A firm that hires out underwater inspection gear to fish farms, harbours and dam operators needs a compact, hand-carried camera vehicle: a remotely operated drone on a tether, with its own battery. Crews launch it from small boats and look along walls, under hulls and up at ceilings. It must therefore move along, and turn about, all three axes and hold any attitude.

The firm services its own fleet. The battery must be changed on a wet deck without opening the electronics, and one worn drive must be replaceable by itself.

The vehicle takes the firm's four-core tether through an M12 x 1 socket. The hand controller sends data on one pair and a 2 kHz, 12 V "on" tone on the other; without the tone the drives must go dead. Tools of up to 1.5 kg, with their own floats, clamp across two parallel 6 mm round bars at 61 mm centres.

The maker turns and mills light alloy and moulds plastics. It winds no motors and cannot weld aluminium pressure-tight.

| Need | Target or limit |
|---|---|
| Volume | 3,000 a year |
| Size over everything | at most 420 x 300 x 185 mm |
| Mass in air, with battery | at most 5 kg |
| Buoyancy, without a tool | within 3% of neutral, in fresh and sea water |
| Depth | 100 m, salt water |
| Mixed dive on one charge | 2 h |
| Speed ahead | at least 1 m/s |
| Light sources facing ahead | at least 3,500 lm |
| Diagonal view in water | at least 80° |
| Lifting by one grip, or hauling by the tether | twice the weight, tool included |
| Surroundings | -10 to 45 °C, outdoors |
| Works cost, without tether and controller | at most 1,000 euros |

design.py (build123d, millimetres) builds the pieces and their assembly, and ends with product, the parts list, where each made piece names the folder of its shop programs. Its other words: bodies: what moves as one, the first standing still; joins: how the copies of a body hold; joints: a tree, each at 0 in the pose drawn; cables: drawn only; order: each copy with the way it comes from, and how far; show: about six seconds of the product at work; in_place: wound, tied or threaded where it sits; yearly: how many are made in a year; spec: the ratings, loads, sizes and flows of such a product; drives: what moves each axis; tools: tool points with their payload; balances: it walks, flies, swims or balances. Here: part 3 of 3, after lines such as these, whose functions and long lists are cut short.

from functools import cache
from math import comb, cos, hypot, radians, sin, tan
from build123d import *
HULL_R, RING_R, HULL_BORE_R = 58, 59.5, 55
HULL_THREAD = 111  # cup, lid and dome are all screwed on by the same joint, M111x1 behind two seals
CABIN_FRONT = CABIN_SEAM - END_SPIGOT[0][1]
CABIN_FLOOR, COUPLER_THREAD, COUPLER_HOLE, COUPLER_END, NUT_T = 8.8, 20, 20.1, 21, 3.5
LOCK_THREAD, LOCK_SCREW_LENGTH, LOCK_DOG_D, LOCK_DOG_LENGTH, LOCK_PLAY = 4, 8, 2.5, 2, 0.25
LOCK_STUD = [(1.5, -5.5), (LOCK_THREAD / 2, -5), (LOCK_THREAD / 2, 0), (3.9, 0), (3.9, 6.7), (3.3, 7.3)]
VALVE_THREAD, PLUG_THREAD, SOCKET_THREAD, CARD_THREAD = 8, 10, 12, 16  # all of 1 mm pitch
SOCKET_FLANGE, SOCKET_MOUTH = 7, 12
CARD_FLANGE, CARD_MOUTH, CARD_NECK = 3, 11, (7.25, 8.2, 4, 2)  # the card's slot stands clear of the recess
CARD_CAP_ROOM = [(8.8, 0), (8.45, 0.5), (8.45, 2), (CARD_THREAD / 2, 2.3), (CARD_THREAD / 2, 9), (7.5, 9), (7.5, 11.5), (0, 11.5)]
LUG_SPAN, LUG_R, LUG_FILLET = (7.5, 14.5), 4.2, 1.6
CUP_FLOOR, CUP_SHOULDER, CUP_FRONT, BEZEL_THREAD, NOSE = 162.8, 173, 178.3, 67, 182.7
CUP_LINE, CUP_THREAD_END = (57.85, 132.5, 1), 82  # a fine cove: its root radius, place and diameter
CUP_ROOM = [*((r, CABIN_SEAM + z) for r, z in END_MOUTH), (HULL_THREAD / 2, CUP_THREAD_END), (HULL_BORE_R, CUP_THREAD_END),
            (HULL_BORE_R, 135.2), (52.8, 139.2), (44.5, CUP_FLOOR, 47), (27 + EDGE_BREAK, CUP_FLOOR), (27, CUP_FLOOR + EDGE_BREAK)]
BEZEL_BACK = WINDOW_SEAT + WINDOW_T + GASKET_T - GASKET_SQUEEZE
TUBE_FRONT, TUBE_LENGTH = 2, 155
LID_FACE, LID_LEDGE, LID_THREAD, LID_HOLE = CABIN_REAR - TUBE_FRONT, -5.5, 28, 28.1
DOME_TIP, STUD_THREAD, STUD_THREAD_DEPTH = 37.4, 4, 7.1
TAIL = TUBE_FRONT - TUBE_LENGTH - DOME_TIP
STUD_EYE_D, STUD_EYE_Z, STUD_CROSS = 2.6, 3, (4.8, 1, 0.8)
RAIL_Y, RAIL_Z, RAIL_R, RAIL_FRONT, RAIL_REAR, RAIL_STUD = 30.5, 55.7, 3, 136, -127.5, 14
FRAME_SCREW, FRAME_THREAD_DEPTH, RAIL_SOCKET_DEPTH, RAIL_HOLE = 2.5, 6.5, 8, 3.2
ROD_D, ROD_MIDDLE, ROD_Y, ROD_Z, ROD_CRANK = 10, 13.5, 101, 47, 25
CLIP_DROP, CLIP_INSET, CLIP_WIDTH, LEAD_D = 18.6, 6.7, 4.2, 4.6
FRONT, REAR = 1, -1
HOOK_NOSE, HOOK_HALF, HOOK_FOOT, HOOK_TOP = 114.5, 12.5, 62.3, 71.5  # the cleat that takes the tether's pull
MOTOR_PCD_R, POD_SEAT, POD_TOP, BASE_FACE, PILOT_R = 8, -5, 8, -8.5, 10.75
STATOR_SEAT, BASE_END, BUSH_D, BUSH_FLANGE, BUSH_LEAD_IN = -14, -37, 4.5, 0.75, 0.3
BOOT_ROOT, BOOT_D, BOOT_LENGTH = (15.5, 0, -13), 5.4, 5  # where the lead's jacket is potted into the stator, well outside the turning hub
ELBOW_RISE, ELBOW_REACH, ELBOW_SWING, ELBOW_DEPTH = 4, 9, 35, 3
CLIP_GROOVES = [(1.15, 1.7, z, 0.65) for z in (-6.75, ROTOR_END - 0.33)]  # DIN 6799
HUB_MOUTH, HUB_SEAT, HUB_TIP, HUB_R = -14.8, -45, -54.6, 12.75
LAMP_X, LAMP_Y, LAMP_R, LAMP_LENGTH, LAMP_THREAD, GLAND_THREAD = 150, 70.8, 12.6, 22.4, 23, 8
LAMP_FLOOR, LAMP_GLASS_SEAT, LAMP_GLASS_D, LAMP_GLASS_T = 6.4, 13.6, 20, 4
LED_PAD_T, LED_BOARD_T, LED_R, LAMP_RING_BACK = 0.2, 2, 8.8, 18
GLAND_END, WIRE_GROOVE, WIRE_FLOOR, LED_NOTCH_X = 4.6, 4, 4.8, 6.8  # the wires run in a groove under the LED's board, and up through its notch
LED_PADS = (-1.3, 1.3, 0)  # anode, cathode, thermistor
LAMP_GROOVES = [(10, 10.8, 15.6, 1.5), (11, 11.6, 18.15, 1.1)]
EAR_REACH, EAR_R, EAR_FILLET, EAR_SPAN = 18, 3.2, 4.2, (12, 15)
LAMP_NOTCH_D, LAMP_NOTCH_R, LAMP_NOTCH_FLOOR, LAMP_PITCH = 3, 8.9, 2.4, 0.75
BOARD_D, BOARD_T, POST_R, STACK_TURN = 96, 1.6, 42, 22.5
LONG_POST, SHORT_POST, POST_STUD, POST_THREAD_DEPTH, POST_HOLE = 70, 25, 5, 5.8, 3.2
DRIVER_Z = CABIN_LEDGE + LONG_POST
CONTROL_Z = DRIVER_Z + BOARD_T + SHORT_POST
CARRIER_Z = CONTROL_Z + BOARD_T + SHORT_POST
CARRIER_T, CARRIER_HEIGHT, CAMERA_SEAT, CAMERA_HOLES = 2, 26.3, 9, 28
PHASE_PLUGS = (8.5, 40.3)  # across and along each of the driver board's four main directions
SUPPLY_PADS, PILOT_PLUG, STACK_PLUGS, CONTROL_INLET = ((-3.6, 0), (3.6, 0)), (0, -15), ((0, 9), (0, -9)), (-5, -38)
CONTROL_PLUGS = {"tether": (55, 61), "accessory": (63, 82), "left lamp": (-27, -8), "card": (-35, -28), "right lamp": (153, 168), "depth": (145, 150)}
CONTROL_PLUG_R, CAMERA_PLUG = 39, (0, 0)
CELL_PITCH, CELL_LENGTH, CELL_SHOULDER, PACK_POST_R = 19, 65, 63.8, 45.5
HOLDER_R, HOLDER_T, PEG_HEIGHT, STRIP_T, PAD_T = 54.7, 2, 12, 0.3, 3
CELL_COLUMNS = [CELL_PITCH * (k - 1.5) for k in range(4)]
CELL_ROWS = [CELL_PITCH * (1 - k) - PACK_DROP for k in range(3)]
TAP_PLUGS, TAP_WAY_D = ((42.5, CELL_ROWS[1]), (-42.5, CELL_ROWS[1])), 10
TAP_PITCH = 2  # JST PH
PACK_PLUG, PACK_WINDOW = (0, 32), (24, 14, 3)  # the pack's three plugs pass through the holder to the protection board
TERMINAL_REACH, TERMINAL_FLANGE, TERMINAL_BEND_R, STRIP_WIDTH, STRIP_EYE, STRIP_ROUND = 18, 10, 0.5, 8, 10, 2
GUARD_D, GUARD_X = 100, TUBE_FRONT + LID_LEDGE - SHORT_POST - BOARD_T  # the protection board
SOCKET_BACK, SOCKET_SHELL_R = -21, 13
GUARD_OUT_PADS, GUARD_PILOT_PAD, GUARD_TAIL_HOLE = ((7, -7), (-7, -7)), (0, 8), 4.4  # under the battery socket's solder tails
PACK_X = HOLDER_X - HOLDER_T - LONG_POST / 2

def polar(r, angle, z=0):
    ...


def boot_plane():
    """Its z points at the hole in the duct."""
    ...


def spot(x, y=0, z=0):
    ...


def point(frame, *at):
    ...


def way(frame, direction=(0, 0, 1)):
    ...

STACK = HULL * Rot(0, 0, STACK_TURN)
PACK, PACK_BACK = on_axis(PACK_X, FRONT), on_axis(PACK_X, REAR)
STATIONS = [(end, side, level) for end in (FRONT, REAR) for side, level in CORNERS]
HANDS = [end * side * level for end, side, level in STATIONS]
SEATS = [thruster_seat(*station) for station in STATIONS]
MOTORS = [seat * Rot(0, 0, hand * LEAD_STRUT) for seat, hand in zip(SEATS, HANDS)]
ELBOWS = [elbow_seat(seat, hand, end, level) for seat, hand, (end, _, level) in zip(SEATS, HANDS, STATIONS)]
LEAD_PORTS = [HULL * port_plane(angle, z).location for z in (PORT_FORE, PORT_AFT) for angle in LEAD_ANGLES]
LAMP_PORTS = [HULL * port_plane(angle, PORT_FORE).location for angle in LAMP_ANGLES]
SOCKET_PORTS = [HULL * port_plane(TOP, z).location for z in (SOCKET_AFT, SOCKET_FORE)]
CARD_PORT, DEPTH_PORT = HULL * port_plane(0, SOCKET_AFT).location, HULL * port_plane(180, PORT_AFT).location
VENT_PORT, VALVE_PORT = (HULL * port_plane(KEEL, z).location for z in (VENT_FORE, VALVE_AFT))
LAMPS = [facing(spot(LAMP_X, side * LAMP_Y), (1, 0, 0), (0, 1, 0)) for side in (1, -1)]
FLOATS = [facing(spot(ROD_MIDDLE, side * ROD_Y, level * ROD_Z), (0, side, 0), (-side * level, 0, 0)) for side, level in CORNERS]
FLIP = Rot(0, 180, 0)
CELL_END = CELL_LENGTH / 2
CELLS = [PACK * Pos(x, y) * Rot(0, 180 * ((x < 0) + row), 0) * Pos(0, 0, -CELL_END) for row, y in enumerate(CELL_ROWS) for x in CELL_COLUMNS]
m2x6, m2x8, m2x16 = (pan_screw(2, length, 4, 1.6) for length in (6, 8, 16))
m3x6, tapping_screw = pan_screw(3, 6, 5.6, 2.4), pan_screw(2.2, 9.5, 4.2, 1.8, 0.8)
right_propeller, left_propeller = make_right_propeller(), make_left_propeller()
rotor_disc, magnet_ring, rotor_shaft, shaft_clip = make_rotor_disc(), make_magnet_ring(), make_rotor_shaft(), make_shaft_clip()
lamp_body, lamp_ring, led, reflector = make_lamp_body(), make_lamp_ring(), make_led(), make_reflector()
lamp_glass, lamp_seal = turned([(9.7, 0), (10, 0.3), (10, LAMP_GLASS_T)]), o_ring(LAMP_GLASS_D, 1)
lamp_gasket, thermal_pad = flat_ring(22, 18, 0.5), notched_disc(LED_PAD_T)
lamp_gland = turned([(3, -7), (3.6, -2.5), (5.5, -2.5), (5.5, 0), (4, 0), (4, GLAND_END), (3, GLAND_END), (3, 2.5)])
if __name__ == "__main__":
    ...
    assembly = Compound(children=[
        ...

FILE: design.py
        *[seat * Pos(0, 0, z - 0.3) * shaft_clip for seat in SEATS for _, _, z, _ in CLIP_GROOVES],  # Shaft clip
        *[seat * right_propeller for seat, hand in zip(SEATS, HANDS) if hand > 0],  # Right propeller
        *[seat * left_propeller for seat, hand in zip(SEATS, HANDS) if hand < 0],  # Left propeller
        *[seat * Pos(polar(MOTOR_PCD_R, angle, HUB_SEAT)) * FLIP * m2x6 for seat in SEATS for angle in (0, 120, 240)],  # Hub screw

        *[lamp * lamp_body for lamp in LAMPS],  # Lamp body
        *[lamp * lamp_gland for lamp in LAMPS],  # Lamp gland
        *[lamp * Pos(0, 0, LAMP_FLOOR) * thermal_pad for lamp in LAMPS],  # Thermal pad
        *[lamp * Pos(0, 0, LAMP_FLOOR + LED_PAD_T) * led for lamp in LAMPS],  # LED module
        *[lamp * Pos(0, 0, LAMP_FLOOR + LED_PAD_T + LED_BOARD_T) * reflector for lamp in LAMPS],  # Reflector
        *[lamp * Pos(0, 0, LAMP_GROOVES[0][2]) * lamp_seal for lamp in LAMPS],  # Lamp seal
        *[lamp * Pos(0, 0, LAMP_GLASS_SEAT) * lamp_glass for lamp in LAMPS],  # Lamp glass
        *[lamp * Pos(0, 0, LAMP_GLASS_SEAT + LAMP_GLASS_T) * lamp_gasket for lamp in LAMPS],  # Lamp gasket
        *[lamp * Pos(0, 0, LAMP_RING_BACK) * lamp_ring for lamp in LAMPS],  # Lamp bezel
        *[lamp * Pos(side * EAR_REACH, 0, EAR_SPAN[0]) * FLIP * tapping_screw for lamp in LAMPS for side in (1, -1)],  # Lamp screw
    ])


# ---------------------------------------------------------------- the product
def copies(name, first, last=None):
    return [f"{name}-{n}" for n in range(first, (last or first) + 1)]


def share(name, unit, each):
    """The copies that belong to the unit of that number."""
    return copies(name, each * (unit - 1) + 1, each * unit)


def made(folder, material, finish, *threads):
    return {"folder": folder, "material": material, "finish": finish, **({"threads": list(threads)} if threads else {})}


def bought(name, material, finish, grams, *threads):
    return {"bought": name, "material": material, "finish": finish, "grams": grams, **({"threads": list(threads)} if threads else {})}


def stainless(name):
    return {"bought": name, "material": STAINLESS, "finish": "stainless steel"}


def seal(size):
    return {"bought": f"ORING {size}", "material": "rubber FKM", "finish": "#7f9c4a rubber"}


def thread(male, d, pitch, start, end):
    return {"male": male, "d": d, "pitch": pitch, "from": [0, 0, start], "to": [0, 0, end]}


def put(names, direction=None, travel=30):
    step = {"put": [names] if isinstance(names, str) else names}
    return {**step, "from": list(direction), "travel": travel} if direction else step


def cable(d, points, start, end, finish="black rubber"):
    """A cable that leaves along start and arrives along end."""
    ways = [start, *((b - a).normalized() + (c - b).normalized() for a, b, c in zip(points, points[1:], points[2:])), end]
    return {"d": d, "finish": finish, "through": [["vehicle", list(p), list(Vector(w).normalized())] for p, w in zip(points, ways)]}


ALUMINIUM, STAINLESS = "aluminium 6061-T6", "stainless steel 316"
ANODISED, WHITE, BLACK = "black anodised", "#eef1f1 plastic", "#1b1b1c plastic"
AHEAD, ASTERN = Vector(1, 0, 0), Vector(-1, 0, 0)
UNITS = range(1, 9)
AXES = [f"{end} {corner}" for end in ("front", "rear") for corner in ("upper left", "upper right", "lower right", "lower left")]
DUCTS = [f"{'Front' if n <= 4 else 'Rear'} duct {'A' if hand > 0 else 'B'}-{(n - 1) % 4 // 2 + 1}" for n, hand in zip(UNITS, HANDS)]
PROPELLERS = [f"{'Right' if hand > 0 else 'Left'} propeller-{(n + 1) // 2}" for n, hand in zip(UNITS, HANDS)]
WELDS = {"Terminal strip-1": (3, 4), "Square link-3": (3, 4, 7, 8), "Square link-1": (7, 8, 11, 12), "Long link-1": (9, 10, 11, 12),
         "Square link-2": (5, 6, 9, 10), "Square link-4": (1, 2, 5, 6), "Terminal strip-2": (1, 2)}  # from plus to minus
CLIP_Y, CLIP_Z = ROD_Y - CLIP_INSET, ROD_Z - CLIP_DROP
LEAD_WAYS = {FRONT: [(48, 59, 54), (46, 72, 50), (45, 85, 37), (51, 91, 31), *((x, CLIP_Y, CLIP_Z) for x in (64, 72, 79)),
                     (85, 93, 29), (95, 87, 32), (104, 65, 42), (116, 56, 45)],
             REAR: [(19, 60, 54), (16, 73, 49), (8, 83, 37), (-14, 92, 29), *((x, CLIP_Y, CLIP_Z) for x in (-35, -45, -52)),
                    (-57, 93, 29), (-68, 86, 32), (-77, 60, 42), (-98, 49, 48)]}
# Each lead to the driver board has the slack to be plugged in while the board is held 50 mm above its posts
PHASE_WAYS = {FRONT: [(32, 12, 45), (30, 6, 31), (36, -1, 28), (43, -5, 35), (43, -2, 48), (40, 7, 60)],
              REAR: [(26, 18, 16), (13, 32, 22), (18, 33, 37), (32, 19, 40), (39, -1, 40), (40, -9, 53)]}
SUPPLY_WAY = [(7, -4, 17.5), (24, 11, 19), (13, 29, 26), (-21, 17, 21), (-23, -4, 23), (-11, -14, 34)]
PILOT_WAY = [(0, 0, COUPLER_END), (0, 0, 30), (4, -10, 41), (12, -18, 35), (15, -8, 36), (12, -7, 52), (2, -15, 66)]
PACK_LEAD_WAY = [(CELL_PITCH, 27, 31), (CELL_PITCH, 27, 24), (20, 27, 19), (39, 30, -21), (23, 39, -31), (6, 44, -8), (3.6, PACK_PLUG[1], 37)]
LED_WIRE_WAY = [(-1.5, 2.5), (-0.6, 4.6), (1.5, 5.5), (3.5, 5.4), (5.6, 5.5), (7.6, 6.5), (8.3, 8.6)]  # x, z
LOOM_WAY = [(0, 0), (0, 15), (0.25, 18), (0.5, 12.5), (0.75, 7), (1, 10), (1, SHORT_POST)]  # share of the way across, height
LAMP_WAY = [(57, 86, 6), (79, 90, 11), (102, 77, 8), (123, 67, 2)]


def thruster_cables(n):
    """The loom from the feed-through to the driver board; the stator's lead, from its plug through a float's clip to the elbow, and on to the stator."""
    (end, side, level), port, elbow = STATIONS[n - 1], LEAD_PORTS[n - 1], ELBOWS[n - 1]
    quarter, boot = STACK * Rot(0, 0, 90 * ((n - 1) % 4)), MOTORS[n - 1] * boot_plane().location
    bends = [*PHASE_WAYS[end], *((PHASE_PLUGS[1], end * PHASE_PLUGS[0], DRIVER_Z - rise) for rise in (14, 0))]
    return [cable(3, [point(port, 0, 0, -7), *(point(quarter, *p) for p in bends)], -way(port), AHEAD),
            cable(LEAD_D, [point(port, 0, 0, 18), *(spot(x, side * y, level * z) for x, y, z in LEAD_WAYS[end]), point(elbow, ELBOW_REACH, 0, ELBOW_RISE)],
                  way(port), way(elbow, (-1, 0, 0))),
            cable(LEAD_D, [point(elbow, 0, 0, -ELBOW_DEPTH), point(boot, 0, 0, BOOT_LENGTH)], -way(boot), -way(boot))]


def control_cable(plug, start, direction, first_bend):
    """A loom from the cabin's wall, round the driver board's edge, to a plug under the control board."""
    passing, seat = CONTROL_PLUGS[plug]
    stops = [*(polar(r, passing, z) for r, z in (first_bend, (45, 72), (51, DRIVER_Z + 1))), polar(43, (passing + 3 * seat) / 4, 98), polar(CONTROL_PLUG_R, seat, CONTROL_Z)]
    return cable(2, [start, *(point(STACK, *p) for p in stops)], direction, AHEAD, "#c9b23a plastic")


def lamp_cables(side, port, lamp):
    outside = [spot(x, side * y, z) for x, y, z in LAMP_WAY]
    return [control_cable("left lamp" if side > 0 else "right lamp", point(port, 0, 0, -7), -way(port), (36, 59)),
            cable(LEAD_D, [point(port, 0, 0, 18), *outside, point(lamp, 0, 0, -7)], way(port), AHEAD),
            *(cable(0.8, [point(lamp, x, y, z) for x, z in LED_WIRE_WAY], AHEAD, AHEAD, colour) for y, colour in zip(LED_PADS, (*POLES, SIGNAL)))]


def stack_cable(d, stops, finish="white plastic"):
    return cable(d, [point(STACK, *p) for p in stops], AHEAD, AHEAD, finish)


def flat_cable(x, y, low, high):
    """Folded once, so that it is plugged in before the upper board is set down."""
    middle = (low + high) / 2
    return stack_cable(0.5, [(x, y, low), (x, y, middle - 8), (x, y + 5, middle - 4), (x, y + 15, middle - 4), (x, y + 19, middle),
                             (x, y + 15, middle + 4), (x, y + 5, middle + 4), (x, y, middle + 8), (x, y, high)])


def supply_wire(x, y, colour):
    """One loose turn from the battery plug to the driver board."""
    half = STACK * Rot(0, 0, 0 if x > 0 else 180)
    return cable(POWER_WIRE_D, [*(point(half, *p) for p in SUPPLY_WAY), *(point(STACK, x, y, DRIVER_Z - rise) for rise in (22, 0))], way(half, (1, 0, 0)), AHEAD, colour)


def cabin_cables():
    outlet = Vector(*STACK_PLUGS[1], DRIVER_Z + BOARD_T)
    across = Vector(CONTROL_INLET) - Vector(STACK_PLUGS[1])
    return [*(supply_wire(x, y, colour) for (x, y), colour in zip(SUPPLY_PADS, POLES)),
            stack_cable(1, [*PILOT_WAY, (*PILOT_PLUG, DRIVER_Z)]),
            stack_cable(2, [outlet + across * part + (0, 0, z) for part, z in LOOM_WAY]),
            flat_cable(*STACK_PLUGS[0], DRIVER_Z + BOARD_T, CONTROL_Z),
            flat_cable(*CAMERA_PLUG, CONTROL_Z + BOARD_T, CARRIER_Z + CAMERA_SEAT - BOARD_T),
            control_cable("tether", point(SOCKET_PORTS[0], 0, 0, -7), -way(SOCKET_PORTS[0]), (32, 38)),
            control_cable("accessory", point(SOCKET_PORTS[1], 0, 0, -7), -way(SOCKET_PORTS[1]), (36, 59)),
            control_cable("depth", point(DEPTH_PORT, 0, 0, -7), -way(DEPTH_PORT), (32, 36)),
            control_cable("card", point(CARD_PORT, 0, 0, -7), -way(CARD_PORT), (32, 38))]


def pack_cables():
    """The pack's leads are fitted before it goes in; their plugs pass the holder, with slack to be mated from the open side."""
    guard, strip, tails = GUARD_X - PACK_X, CELL_END + STRIP_T / 2, TUBE_FRONT + SOCKET_BACK - PACK_X
    wires = [cable(POWER_WIRE_D, [point(PACK, side * x, y, z) for x, y, z in (*PACK_LEAD_WAY, (*PACK_LEAD_WAY[-1][:2], guard))], ASTERN, AHEAD, colour)
             for side, colour in zip((1, -1), POLES)]
    wires += [cable(d, [point(PACK, *pad, guard + BOARD_T), point(PACK, *pad, tails)], AHEAD, AHEAD, "brass")
              for d, pad in zip((4, 4, 0.6), (*GUARD_OUT_PADS, GUARD_PILOT_PAD))]
    edge, (x, y) = 1.5 * CELL_PITCH + STRIP_WIDTH / 2, TAP_PLUGS[0]
    upper = [(edge, CELL_ROWS[0], -strip), (40, CELL_ROWS[0], -25), (40, 0, 0)]
    lower = []  # leaves its link in line with its pin
    middle = [(edge, CELL_ROWS[2], -strip), (39, CELL_ROWS[2], -25), (40, -24, 0)]
    sensor = [[(CELL_COLUMNS[2] + 2, CELL_ROWS[0] + 10.2, z), (30, 18, z - 2), (39, 10, z - 3)] for z in (10, 12)]
    # From pin 1, the left plug takes the plus poles of groups 4 and 5 and the thermistor's two cores; the right one those of groups 3, 2 and 1
    for side, starts in ((1, (lower, upper, *sensor)), (-1, (middle, lower, upper))):
        for pin, start in enumerate(starts):
            row = y + TAP_PITCH * (pin - (len(starts) - 1) / 2)
            before = [*start, (x, row, 22)] if start else [(edge, row, strip), (x - 4, row, strip)]
            stops = [*before, *((x - bow, row, z) for bow, z in ((0, 37), (9, 46), (0, 55), (0, guard)))]
            wires.append(cable(1, [point(PACK, side * a, b, c) for a, b, c in stops], way(PACK, (side, 0, 0)), AHEAD, SIGNAL))
    return wires


def thruster_steps(n):
    out, aside, elbow = way(SEATS[n - 1]), way(SEATS[n - 1], (-1, 0, 0)), way(ELBOWS[n - 1])
    return [{"group": f"rotor {n}", "steps": [put(f"Rotor disc-{n}"), put(f"Rotor shaft-{n}", out, 10), put(f"Shaft clip-{2 * n}", aside, 18), put(f"Rotor ring-{n}", out, 40)]},
            {"group": f"motor {n}", "steps": [put(f"Motor base-{n}"), put(f"Bush-{2 * n - 1}", out, 10), put(f"Stator-{n}", -out), put(f"Bush-{2 * n}", -out, 10),
                                              put(f"@rotor {n}", -out, 40), put(f"Thrust washer-{n}", out, 10), put(f"Shaft clip-{2 * n - 1}", aside, 18)]},
            {"group": f"thruster {n}", "steps": [put(DUCTS[n - 1]), put(f"@motor {n}", -out, 45), put(share("Pod screw", n, 3), out, 25), put(f"Lead elbow-{n}", elbow, 10),
                                                 put(PROPELLERS[n - 1], -out), put(share("Hub screw", n, 3), -out, 20)]}]


def lamp_steps(n):
    inside = [put(f"{name}-{n}", AHEAD, 20) for name in ("Thermal pad", "LED module", "Reflector", "Lamp seal", "Lamp glass", "Lamp gasket", "Lamp bezel")]
    return {"group": f"lamp {n}", "steps": [put(f"Lamp body-{n}"), put(f"Lamp gland-{n}", ASTERN, 15), *inside]}


def bracket_steps(end):
    """Each thruster comes from the inner side, and goes into its opening along its own axis."""
    units, inner = (UNITS[:4], ASTERN) if end == FRONT else (UNITS[4:], AHEAD)
    steps = []
    for n in units:
        up, aside, back = DUCT_ENTRY[end]
        steps += [{"put": [f"@thruster {n}"], "path": [list(way(SEATS[n - 1], (up, HANDS[n - 1] * aside, -back))), list(inner * 70)]}, put(share("Duct screw", n, 3), inner, 60)]
    return steps


def handle_steps(n):
    out = way(FLOATS[n - 1])
    return [{"group": f"float {n}", "steps": [put(f"Outer float shell-{n}"), put(share("Float insert", n, 3), -out, 12), put(share("Float core", n, 2), -out, 20)]},
            {"group": f"handle {n}", "steps": [put(f"@float {n}"), put(f"Handle rod-{n}", -out), put(f"Inner float shell-{n}", -out), put(share("Float screw", n, 3), -out)]}]


def manoeuvre(thrust):
    return {axis: 720 * hand * thrust(*station) for axis, hand, station in zip(AXES, HANDS, STATIONS)}


MOTOR = "frameless brushless outrunner motor, stator 18 x 20, 9N12P, 270 rpm/V, sensorless, 22.2 V 110 W in water, epoxy potted with its lead"
COUPLER = "coaxial push-in power connector, 80 A, with a pilot contact that makes last"
RELIEF_VALVE = "one-way pressure relief valve M8x1 with O-ring, 4 mm bore, opens at 0.7 bar inside, tight to 20 bar outside"
POLES, SIGNAL, POWER_WIRE_D = ("red rubber", "black rubber"), "white plastic", 5  # 6 mm2
DUCT_ENTRY = {FRONT: (0, 0, 24), REAR: (2, 3.4, 40)}

product = {
    "name": "Underwater inspection ROV with eight thrusters",
    "yearly": 3000,
    "pieces": {
        "Cabin body": made("cabin_body", ALUMINIUM, ANODISED, thread(True, HULL_THREAD, 1, CUP_ROOM[3][1], CABIN_FRONT)),
        "Front cup": made("front_cup", ALUMINIUM, ANODISED, thread(False, BEZEL_THREAD, 1, CUP_FRONT, 172.7), thread(False, HULL_THREAD, 1, CUP_ROOM[3][1], CUP_THREAD_END)),
        "Bezel": made("bezel", ALUMINIUM, ANODISED, thread(True, BEZEL_THREAD, 1, BEZEL_BACK, 176.8)),
        "Window gasket": made("window_gasket", "rubber EPDM", "black rubber"),
        "Card port cap": made("card_plug", ALUMINIUM, ANODISED, thread(False, CARD_THREAD, 1, CARD_CAP_ROOM[3][1], CARD_CAP_ROOM[4][1])),
        "Capsule tube": made("battery_tube", ALUMINIUM, ANODISED, thread(False, HULL_THREAD, 1, 11.6, 17.5), thread(False, HULL_THREAD, 1, TUBE_LENGTH - 11.6, TUBE_LENGTH - 17.5)),
        "Capsule lid": made("battery_lid", ALUMINIUM, ANODISED, thread(True, HULL_THREAD, 1, -11.6, -16.5)),
        "Capsule dome": made("battery_dome", ALUMINIUM, ANODISED, thread(True, HULL_THREAD, 1, -11.6, -16.5), thread(False, STUD_THREAD, 0.7, DOME_TIP, DOME_TIP - STUD_THREAD_DEPTH)),
        "Tail stud": made("tail_stud", STAINLESS, "stainless steel", thread(True, STUD_THREAD, 0.7, -1.1, -6)),
        "Lock stud": made("lock_stud", STAINLESS, "stainless steel", thread(True, LOCK_THREAD, 0.7, -1.1, LOCK_STUD[0][1])),
        "Front bracket": made("front_bracket", "ASA", WHITE),
        "Rear bracket": made("rear_bracket", "ASA", WHITE),
        "Front rail": made("front_rail", ALUMINIUM, ANODISED, thread(True, 3, 0.5, -5, -RAIL_STUD)),
        "Rear rail": made("rear_rail", ALUMINIUM, ANODISED, thread(False, 3, 0.5, 0, RAIL_SOCKET_DEPTH)),
        "Handle rod": made("handle_rod", ALUMINIUM, ANODISED),
        "Outer float shell": made("outer_float_shell", "ASA", WHITE),
        "Inner float shell": made("inner_float_shell", "ASA", WHITE),
        "Float core": made("float_core", "foam", "#3a3a3a foam"),  # rigid closed-cell PVC of 130 kg/m3
        **{f"{end} duct {hand}": made(f"{end}_duct_{hand}".lower(), "PBT-GF30", BLACK) for end in ("Front", "Rear") for hand in "AB"},
        "Right propeller": made("right_propeller", "PBT-GF30", BLACK),
        "Left propeller": made("left_propeller", "PBT-GF30", BLACK),
        "Motor base": made("motor_base", ALUMINIUM, ANODISED),
        "Rotor disc": made("rotor_disc", ALUMINIUM, ANODISED),
        "Rotor shaft": made("rotor_shaft", STAINLESS, "stainless steel"),
        "Lamp body": made("lamp_body", ALUMINIUM, ANODISED, thread(False, LAMP_THREAD, LAMP_PITCH, LAMP_LENGTH, 18.7)),
        "Lamp bezel": made("lamp_ring", ALUMINIUM, ANODISED, thread(True, LAMP_THREAD, LAMP_PITCH, 0, 4.4)),
        "Driver board": made("driver_board", "FR4", "black plastic"),
        "Control board": made("control_board", "FR4", "black plastic"),
        "Protection board": made("protection_board", "FR4", "green plastic"),
        "Camera carrier": made("camera_carrier", "PC-ABS", BLACK),
        "Cell holder": made("cell_holder", "PC-ABS V0", BLACK),
        "Square link": made("square_link", "copper", "nickel"),
        "Long link": made("long_link", "copper", "nickel"),
        "Terminal strip": made("terminal_strip", "copper", "nickel"),
        "Cell pad": made("cell_pad", "foam", "#3a3a3a foam"),

        "Stator": bought(MOTOR, "epoxy", BLACK, 28),
        "Rotor ring": bought(MOTOR, "epoxy-coated steel", "#303234 paint", 19),
        "Bush": bought("flanged polymer plain bearing 3 x 4.5 x 5, water lubricated, bore C10 after pressing in", "acetal (POM)", "#d9d2b8 plastic", 0.1),
        "Lead elbow": bought("split right-angle strain relief grommet, 11.5 hole, 4.6 cable", "TPU", BLACK, 1),
        "Lead plug": bought("underwater feed-through connector M10x1 with face O-ring, keyed plug on each side, 3 poles, 10 A", ALUMINIUM, ANODISED, 7, thread(True, PLUG_THREAD, 1, 0, -7)),
        "Tether socket": bought("underwater bulkhead socket M12x1 with face O-ring, 4 poles", ALUMINIUM, ANODISED, 8, thread(True, SOCKET_THREAD, 1, 0, -7)),
        "Accessory socket": bought("underwater bulkhead socket M12x1 with face O-ring, 4 poles, 5 A", ALUMINIUM, ANODISED, 8, thread(True, SOCKET_THREAD, 1, 0, -7), thread(True, SOCKET_THREAD, 1, SOCKET_FLANGE, SOCKET_MOUTH)),
        "Socket cap": bought("sealing cap M12x1", ALUMINIUM, ANODISED, 3, thread(False, SOCKET_THREAD, 1, SOCKET_FLANGE, 13)),
        "Depth sensor": bought("pressure and temperature sensor MS5837-30BA in an M10x1 bulkhead with face O-ring, 3.3 V", ALUMINIUM, ANODISED, 8, thread(True, PLUG_THREAD, 1, 0, -7)),
        "Vent plug": bought("vent and vacuum test plug M10x1 with face O-ring", ALUMINIUM, ANODISED, 5, thread(True, PLUG_THREAD, 1, 0, -7)),
        "Cabin relief valve": bought(f"hooded {RELIEF_VALVE}", ALUMINIUM, ANODISED, 3, thread(True, VALVE_THREAD, 1, 0, -7)),
        "Capsule relief valve": bought(f"flush {RELIEF_VALVE}", ALUMINIUM, ANODISED, 1, thread(True, VALVE_THREAD, 1, 0, -5.5)),
        "Lock screw": bought("low-head socket cap screw M4x8 with a dog point 2.5 x 2, A4-70", STAINLESS, "stainless steel", 1.3,
                             thread(True, LOCK_THREAD, 0.7, 0, LOCK_DOG_LENGTH - LOCK_SCREW_LENGTH)),
        "Battery plug": bought(f"{COUPLER}, keyed bulkhead plug M20x1 with face O-ring", ALUMINIUM, ANODISED, 26, thread(True, COUPLER_THREAD, 1, 8, 14)),
        "Battery socket": bought(f"{COUPLER}, keyed bulkhead socket M28x1 with face O-ring and solder tails", ALUMINIUM, ANODISED, 26, thread(True, LID_THREAD, 1, -4.2, -10)),
        **{f"Battery {half} nut": bought(f"bulkhead lock nut M{d}x1", ALUMINIUM, ANODISED, grams, thread(False, d, 1, 0, NUT_T))
           for half, d, grams in (("plug", COUPLER_THREAD, 1.7), ("socket", LID_THREAD, 2.6))},
        "Window": bought("toughened optical glass disc 60 x 6", "glass", "clear", 42),
        "Camera": bought("4K network camera module with H.265 encoder, Ethernet and SD host, 1/2.3 inch, f/1.8, 152 degrees, 5 V 2 W", "ABS", "#232528 plastic", 18),
        "Card reader": bought("push-push microSD card socket in an M16x1 bulkhead with face O-ring, 3.3 V", ALUMINIUM, ANODISED, 8,
                              thread(True, CARD_THREAD, 1, 0, -7), thread(True, CARD_THREAD, 1, 5, CARD_MOUTH)),
        "Desiccant": bought("silica gel tablet 2 g", "silica gel", "white plastic", 2),
        "Thermistor": bought("NTC thermistor 10k", "epoxy", BLACK, 0.2),
        "Cell": bought("Li-ion cell 18650, 3.7 V 2.2 Ah, high drain, 30 A", "steel", "#3f8f6b plastic", 44),
        "Insulating ring": bought("self-adhesive fish-paper ring for the plus end of an 18650", "card", "#5c7a5a plastic", 0.06),
        "LED module": bought("COB LED module 18 V 16 W, 2000 lm, on a notched aluminium board with a 100k thermistor", ALUMINIUM, "#e8e4cf plastic", 2),
        "Thermal pad": bought("self-adhesive thermal pad 0.2 mm, 3 W/mK", "silicone", "grey rubber", 0.1),
        "Lamp gasket": bought("flat gasket 22 x 18 x 0.5", "silicone", "black rubber", 0.1),
        "Reflector": bought("white polycarbonate reflector 17.4 x 5 for a 7 x 7 LED, not metallised, self-adhesive foot", "PC", WHITE, 0.3),
        "Lamp glass": bought("toughened glass disc 20 x 4", "glass", "clear", 3),
        "Lamp gland": bought("potted cable gland M8x1 with face O-ring", ALUMINIUM, ANODISED, 2, thread(True, GLAND_THREAD, 1, 0, GLAND_END)),
        "Tail ring": bought("split ring 25 x 1.6", STAINLESS, "stainless steel", 1.2),
        **{name: bought(f"hexagon standoff M3 x {length}, male-female", "brass C360", "brass", grams, thread(True, 3, 0.5, 0, -POST_STUD), thread(False, 3, 0.5, length, length - 8))
           for name, length, grams in (("Long standoff", LONG_POST, 12.7), ("Short standoff", SHORT_POST, 4.4))},
        "Hull seal": seal("106x2"),  # the rings in piston grooves are drawn as they sit, stretched 3% on the root
        "Window seal": seal("60x2"),
        "Battery plug seal": seal("18.5x2"),
        "Card port seal": seal("14x1.5"),
        "Lamp seal": seal("20x1"),
        "Thrust washer": stainless("ISO7089 M3"),
        "Shaft clip": stainless("DIN6799 2.3"),
        "Float insert": {"bought": "INSERT M2x3"},
        # Each machine screw has a dry nylon locking patch, which does not craze the plastics. Standoffs, rail studs, bulkheads, bezels,
        # lid, dome, lock studs and tail stud go in with medium thread lock. Wherever stainless steel enters aluminium in the water, a barrier
        # compound fills the joint. All are listed as plain threads
        "Hub screw": stainless("ISO7045 M2x6"),
        "Pod screw": stainless("ISO7045 M2x8"),
        "Float screw": stainless("ISO7045 M2x16"),
        "Rail screw": stainless("ISO7045 M2.5x8"),
        "Rod screw": stainless("ISO7045 M2.5x12"),
        "Stack screw": stainless("ISO7045 M3x6"),
        **{name: stainless("TAPPING 2.2x9.5") for name in ("Duct screw", "Lamp screw", "Camera screw")},
    },

    "bodies": {
        "vehicle": ["Cabin body-1"],
        **{f"{axis} rotor": [f"Rotor shaft-{n}", f"Rotor disc-{n}", f"Rotor ring-{n}", f"Thrust washer-{n}", *share("Shaft clip", n, 2), propeller, *share("Hub screw", n, 3)]
           for n, axis, propeller in zip(UNITS, AXES, PROPELLERS)},
    },
    "joins": [
        *([f"{a}-{n}", f"{b}-{n}", how] for n in UNITS for a, b, how in
          (("Rotor shaft", "Rotor disc", "press"), ("Rotor ring", "Rotor disc", "glue"), ("Stator", "Motor base", "glue"))),
        *([name, f"Motor base-{n}", "press"] for n in UNITS for name in share("Bush", n, 2)),
        *([f"Lead elbow-{n}", name, "snap"] for n, name in zip(UNITS, DUCTS)),
        *([name, f"Outer float shell-{n}", "press"] for n in UNITS[:4] for name in share("Float insert", n, 3)),  # knurled and melted in
        *([f"Thermal pad-{n}", f"{name}-{n}", "glue"] for n in (1, 2) for name in ("Lamp body", "LED module")),
        *([strip, f"Cell-{n}", "weld"] for strip, cells in WELDS.items() for n in cells),  # laser spots
        *([f"Insulating ring-{n}", f"Cell-{n}", "glue"] for n in range(1, 13)),
        ["Thermistor-1", "Cell-3", "glue"], ["Desiccant-1", "Cabin body-1", "glue"],
        *([f"Reflector-{n}", f"LED module-{n}", "glue"] for n in (1, 2)),
        ["Tail ring-1", "Tail stud-1", "linked"],
    ],
    "joints": [{"name": axis, "type": "hinge", "on": "vehicle", "moves": f"{axis} rotor", "at": list(point(seat, 0, 0, STATOR_SEAT)), "axis": list(way(seat))}
               for axis, seat in zip(AXES, SEATS)],
    # Direct drive, 0.035 N m/A. The rated torque (13 kPa in the air gap) turns the 56 mm propeller of 90 mm pitch at 3,150 rpm for 11 N;
    # 3,600 rpm takes 0.17 N m and gives 14 N. All eight push 56 N ahead at a standstill, 72 N flat out; the canted jets then reach about 1.25 m/s.
    "drives": [{"joint": axis, "by": [f"Stator-{n}", f"Rotor ring-{n}"], "rated": 0.13, "peak": 0.25, "speed": 21600, "brake": False} for n, axis in zip(UNITS, AXES)],
    # An attachment clamps across both lower rails, against the cabin's lugs, and brings its own float.
    "tools": [{"on": "Cabin body-1", "at": list(spot(LUG_SPAN[0], 0, -RING_R)), "payload_kg": 1.5}],
    "balances": True,
    # Supply rails
    #   pack, 22.2 V (25.2 V full), 42 A flat out, 60 A at the peak torque of all eight: cells (2 x 30 A), copper links, 6 mm2 leads and a 60 A plug,
    #     protection board (two 40 A fuses, shunt, main switch, balancer), 80 A push-in connector, 6 mm2 leads and a 60 A plug, driver board
    #   22.2 V, 3 A: driver board to control board by the three-core loom
    #   5 V, 2 A and 3.3 V, 0.5 A: converters on the control board, for camera, modem, network processor, controller and sensors
    # Main switch
    #   While it is on, the hand controller sends a wake tone, 2 kHz and 12 V from peak to peak, down the tether's second pair to the connector's
    #   pilot contact; the charger does the same. The protection board then pre-charges the vehicle and shuts its switch. No leak or short can make
    #   that tone: switching off, or a cut tether, takes the supply from everything in 0.1 s, wet or dry.
    # Loads
    #   eight motors, 4.9 A each at full speed and 7.1 A at peak: a bridge of the driver board, three cores to its feed-through, the stator's own lead
    #   two lamps, 0.9 A each, and their thermistors: a current source of the control board, loom, plug, lead, gland
    #   camera: flat cable; depth sensor, card reader, tether and accessory socket: a loom each, to the control board
    #   commands: tether, modem, network processor, controller, flat cable, drivers
    #   cell taps and thermistor: two keyed plugs on the protection board
    # There are no brakes, encoders or fans. The motor lock is on the hand controller: it, or a lost link, lets go of the drivers' off line in the flat cable.
    "cables": [
        *(wire for n in UNITS for wire in thruster_cables(n)),
        *(wire for side, port, lamp in zip((1, -1), LAMP_PORTS, LAMPS) for wire in lamp_cables(side, port, lamp)),
        *cabin_cables(),
        *pack_cables(),
    ],
    "order": [
        *(step for n in UNITS for step in thruster_steps(n)),
        *(step for n in UNITS[:4] for step in handle_steps(n)),
        lamp_steps(1), lamp_steps(2),
        {"group": "bow", "steps": [put("Front bracket-1"), put("@lamp 1", ASTERN, 60), put("@lamp 2", ASTERN, 60), put(copies("Lamp screw", 1, 4), ASTERN, 60), *bracket_steps(FRONT)]},
        {"group": "stern", "steps": [put("Rear bracket-1"), *bracket_steps(REAR)]},
        {"group": "cup", "steps": [put("Front cup-1"), put("Window seal-1", AHEAD), put("Window-1", AHEAD), put("Window gasket-1", AHEAD), put("Bezel-1", AHEAD)]},
        {"group": "camera", "steps": [put("Camera carrier-1"), put("Camera-1", ASTERN), put(copies("Camera screw", 1, 4), ASTERN)]},
        {"group": "cells", "steps": [put(copies("Cell", 1, 12)), *(put(f"Insulating ring-{n}", way(place), 10) for n, place in enumerate(CELLS, 1)),
                                     put([*copies("Square link", 1, 2), *copies("Terminal strip", 1, 2)], AHEAD),
                                     put([*copies("Square link", 3, 4), "Long link-1"], ASTERN), put("Thermistor-1", (0, 0, 1))]},
        {"group": "shell", "steps": [put("Capsule dome-1"), put("Tail stud-1", ASTERN), {"put": ["Tail ring-1"], "in_place": "opened"},
                                     put("Hull seal-5", AHEAD), put("Hull seal-6", AHEAD), put("Capsule tube-1", AHEAD)]},
        {"group": "battery", "steps": [
            put("Capsule lid-1"), put("Battery socket-1", AHEAD), put("Battery socket nut-1", ASTERN), put("Hull seal-3", ASTERN), put("Hull seal-4", ASTERN),
            put(copies("Short standoff", 9, 12), ASTERN), put("Protection board-1", ASTERN), put(copies("Short standoff", 13, 16), ASTERN),
            put("Cell holder-1", ASTERN), put(copies("Long standoff", 5, 8), ASTERN), put("Cell pad-1", ASTERN, 80), put("@cells", ASTERN, 80),
            put("Cell pad-2", ASTERN), put("Cell holder-2", ASTERN), put(copies("Stack screw", 5, 8), ASTERN), put("@shell", ASTERN, 140),
            put("Capsule relief valve-1", AHEAD), put(copies("Lock stud", 1, 2), AHEAD)]},
        put("Cabin body-1"),
        put("Battery plug-1", ASTERN), put("Battery plug nut-1", AHEAD, 75), put("Battery plug seal-1", ASTERN),
        put("Battery plug seal-2", ASTERN), put("Desiccant-1", AHEAD, 80),
        *(put(f"Lead plug-{n + 1}", way(port), 20) for n, port in enumerate(LEAD_PORTS + LAMP_PORTS)),
        put(["Tether socket-1", "Accessory socket-1"], (0, 0, 1), 20), put("Socket cap-1", (0, 0, 1), 20), put("Depth sensor-1", way(DEPTH_PORT), 20),
        *(put(name, way(CARD_PORT), 20) for name in ("Card reader-1", "Card port seal-1", "Card port cap-1")), put("Cabin relief valve-1", way(VALVE_PORT), 20),
        put(copies("Long standoff", 1, 4), AHEAD, 75), put("Driver board-1", AHEAD), put(copies("Short standoff", 1, 4), AHEAD),
        put("Control board-1", AHEAD), put(copies("Short standoff", 5, 8), AHEAD), put("@camera", AHEAD), put(copies("Stack screw", 1, 4), AHEAD),
        put("Hull seal-1", AHEAD, 105), put("Hull seal-2", AHEAD, 100), put("@cup", AHEAD, 110),
        put("Vent plug-1", way(VENT_PORT), 20),  # after the cup, and after the vacuum test
        put(copies("Front rail", 1, 4), AHEAD, 20), put(copies("Rear rail", 1, 4), ASTERN, 20),
        put("@bow", AHEAD, 100), put(copies("Rail screw", 1, 4), AHEAD),
        *(put(f"@handle {n}", ASTERN, 20) for n in UNITS[:4]), put("@stern", ASTERN, 60), put(copies("Rail screw", 5, 8), ASTERN, 40),
        *(put([f"Rod screw-{n}" for n, station in zip(UNITS, STATIONS) if station[1] == side], (0, side, 0), 15) for side in (1, -1)),
        put("@battery", ASTERN, 170), put(copies("Lock screw", 1, 2), (0, 0, -1), 15),
    ],
    "show": [
        {"move": manoeuvre(lambda end, side, level: end), "seconds": 1.5, "steady": True},
        {"light": True, "seconds": 0.5},
        {"move": manoeuvre(lambda end, side, level: end + level), "seconds": 1.5, "steady": True},
        {"move": manoeuvre(lambda end, side, level: end + level - end * side), "seconds": 1.5, "steady": True},
        {"move": manoeuvre(lambda end, side, level: level - end * side), "seconds": 1.5, "steady": True},
    ],
    "spec": {"size": [380, 267, 165], "grams": 4500, "volts": 22.2, "watts": 45, "run_hours": 2, "ip": 68, "depth_m": 100,
             "celsius": [-10, 45], "use": "underwater, salt water, outdoor", "rpm": 3600,
             # Vehicle and payload, snatched up by one handle or the tail ring, or hauled out by the tether; watts is the mean draw of a dive
             "loads": [*({"on": "Handle rod-1", "newtons": 120, "way": pull, "at": list(spot(ROD_MIDDLE, ROD_Y, ROD_Z))} for pull in ([0, 1, 0], [0, 0, 1])),
                       {"on": "Rear bracket-1", "newtons": 120, "way": list(ASTERN), "at": list(spot(-HOOK_NOSE - 1, 0, HOOK_FOOT + 2))},
                       {"on": "Tail stud-1", "newtons": 120, "way": list(ASTERN), "at": list(spot(TAIL - STUD_EYE_Z))}]},
}
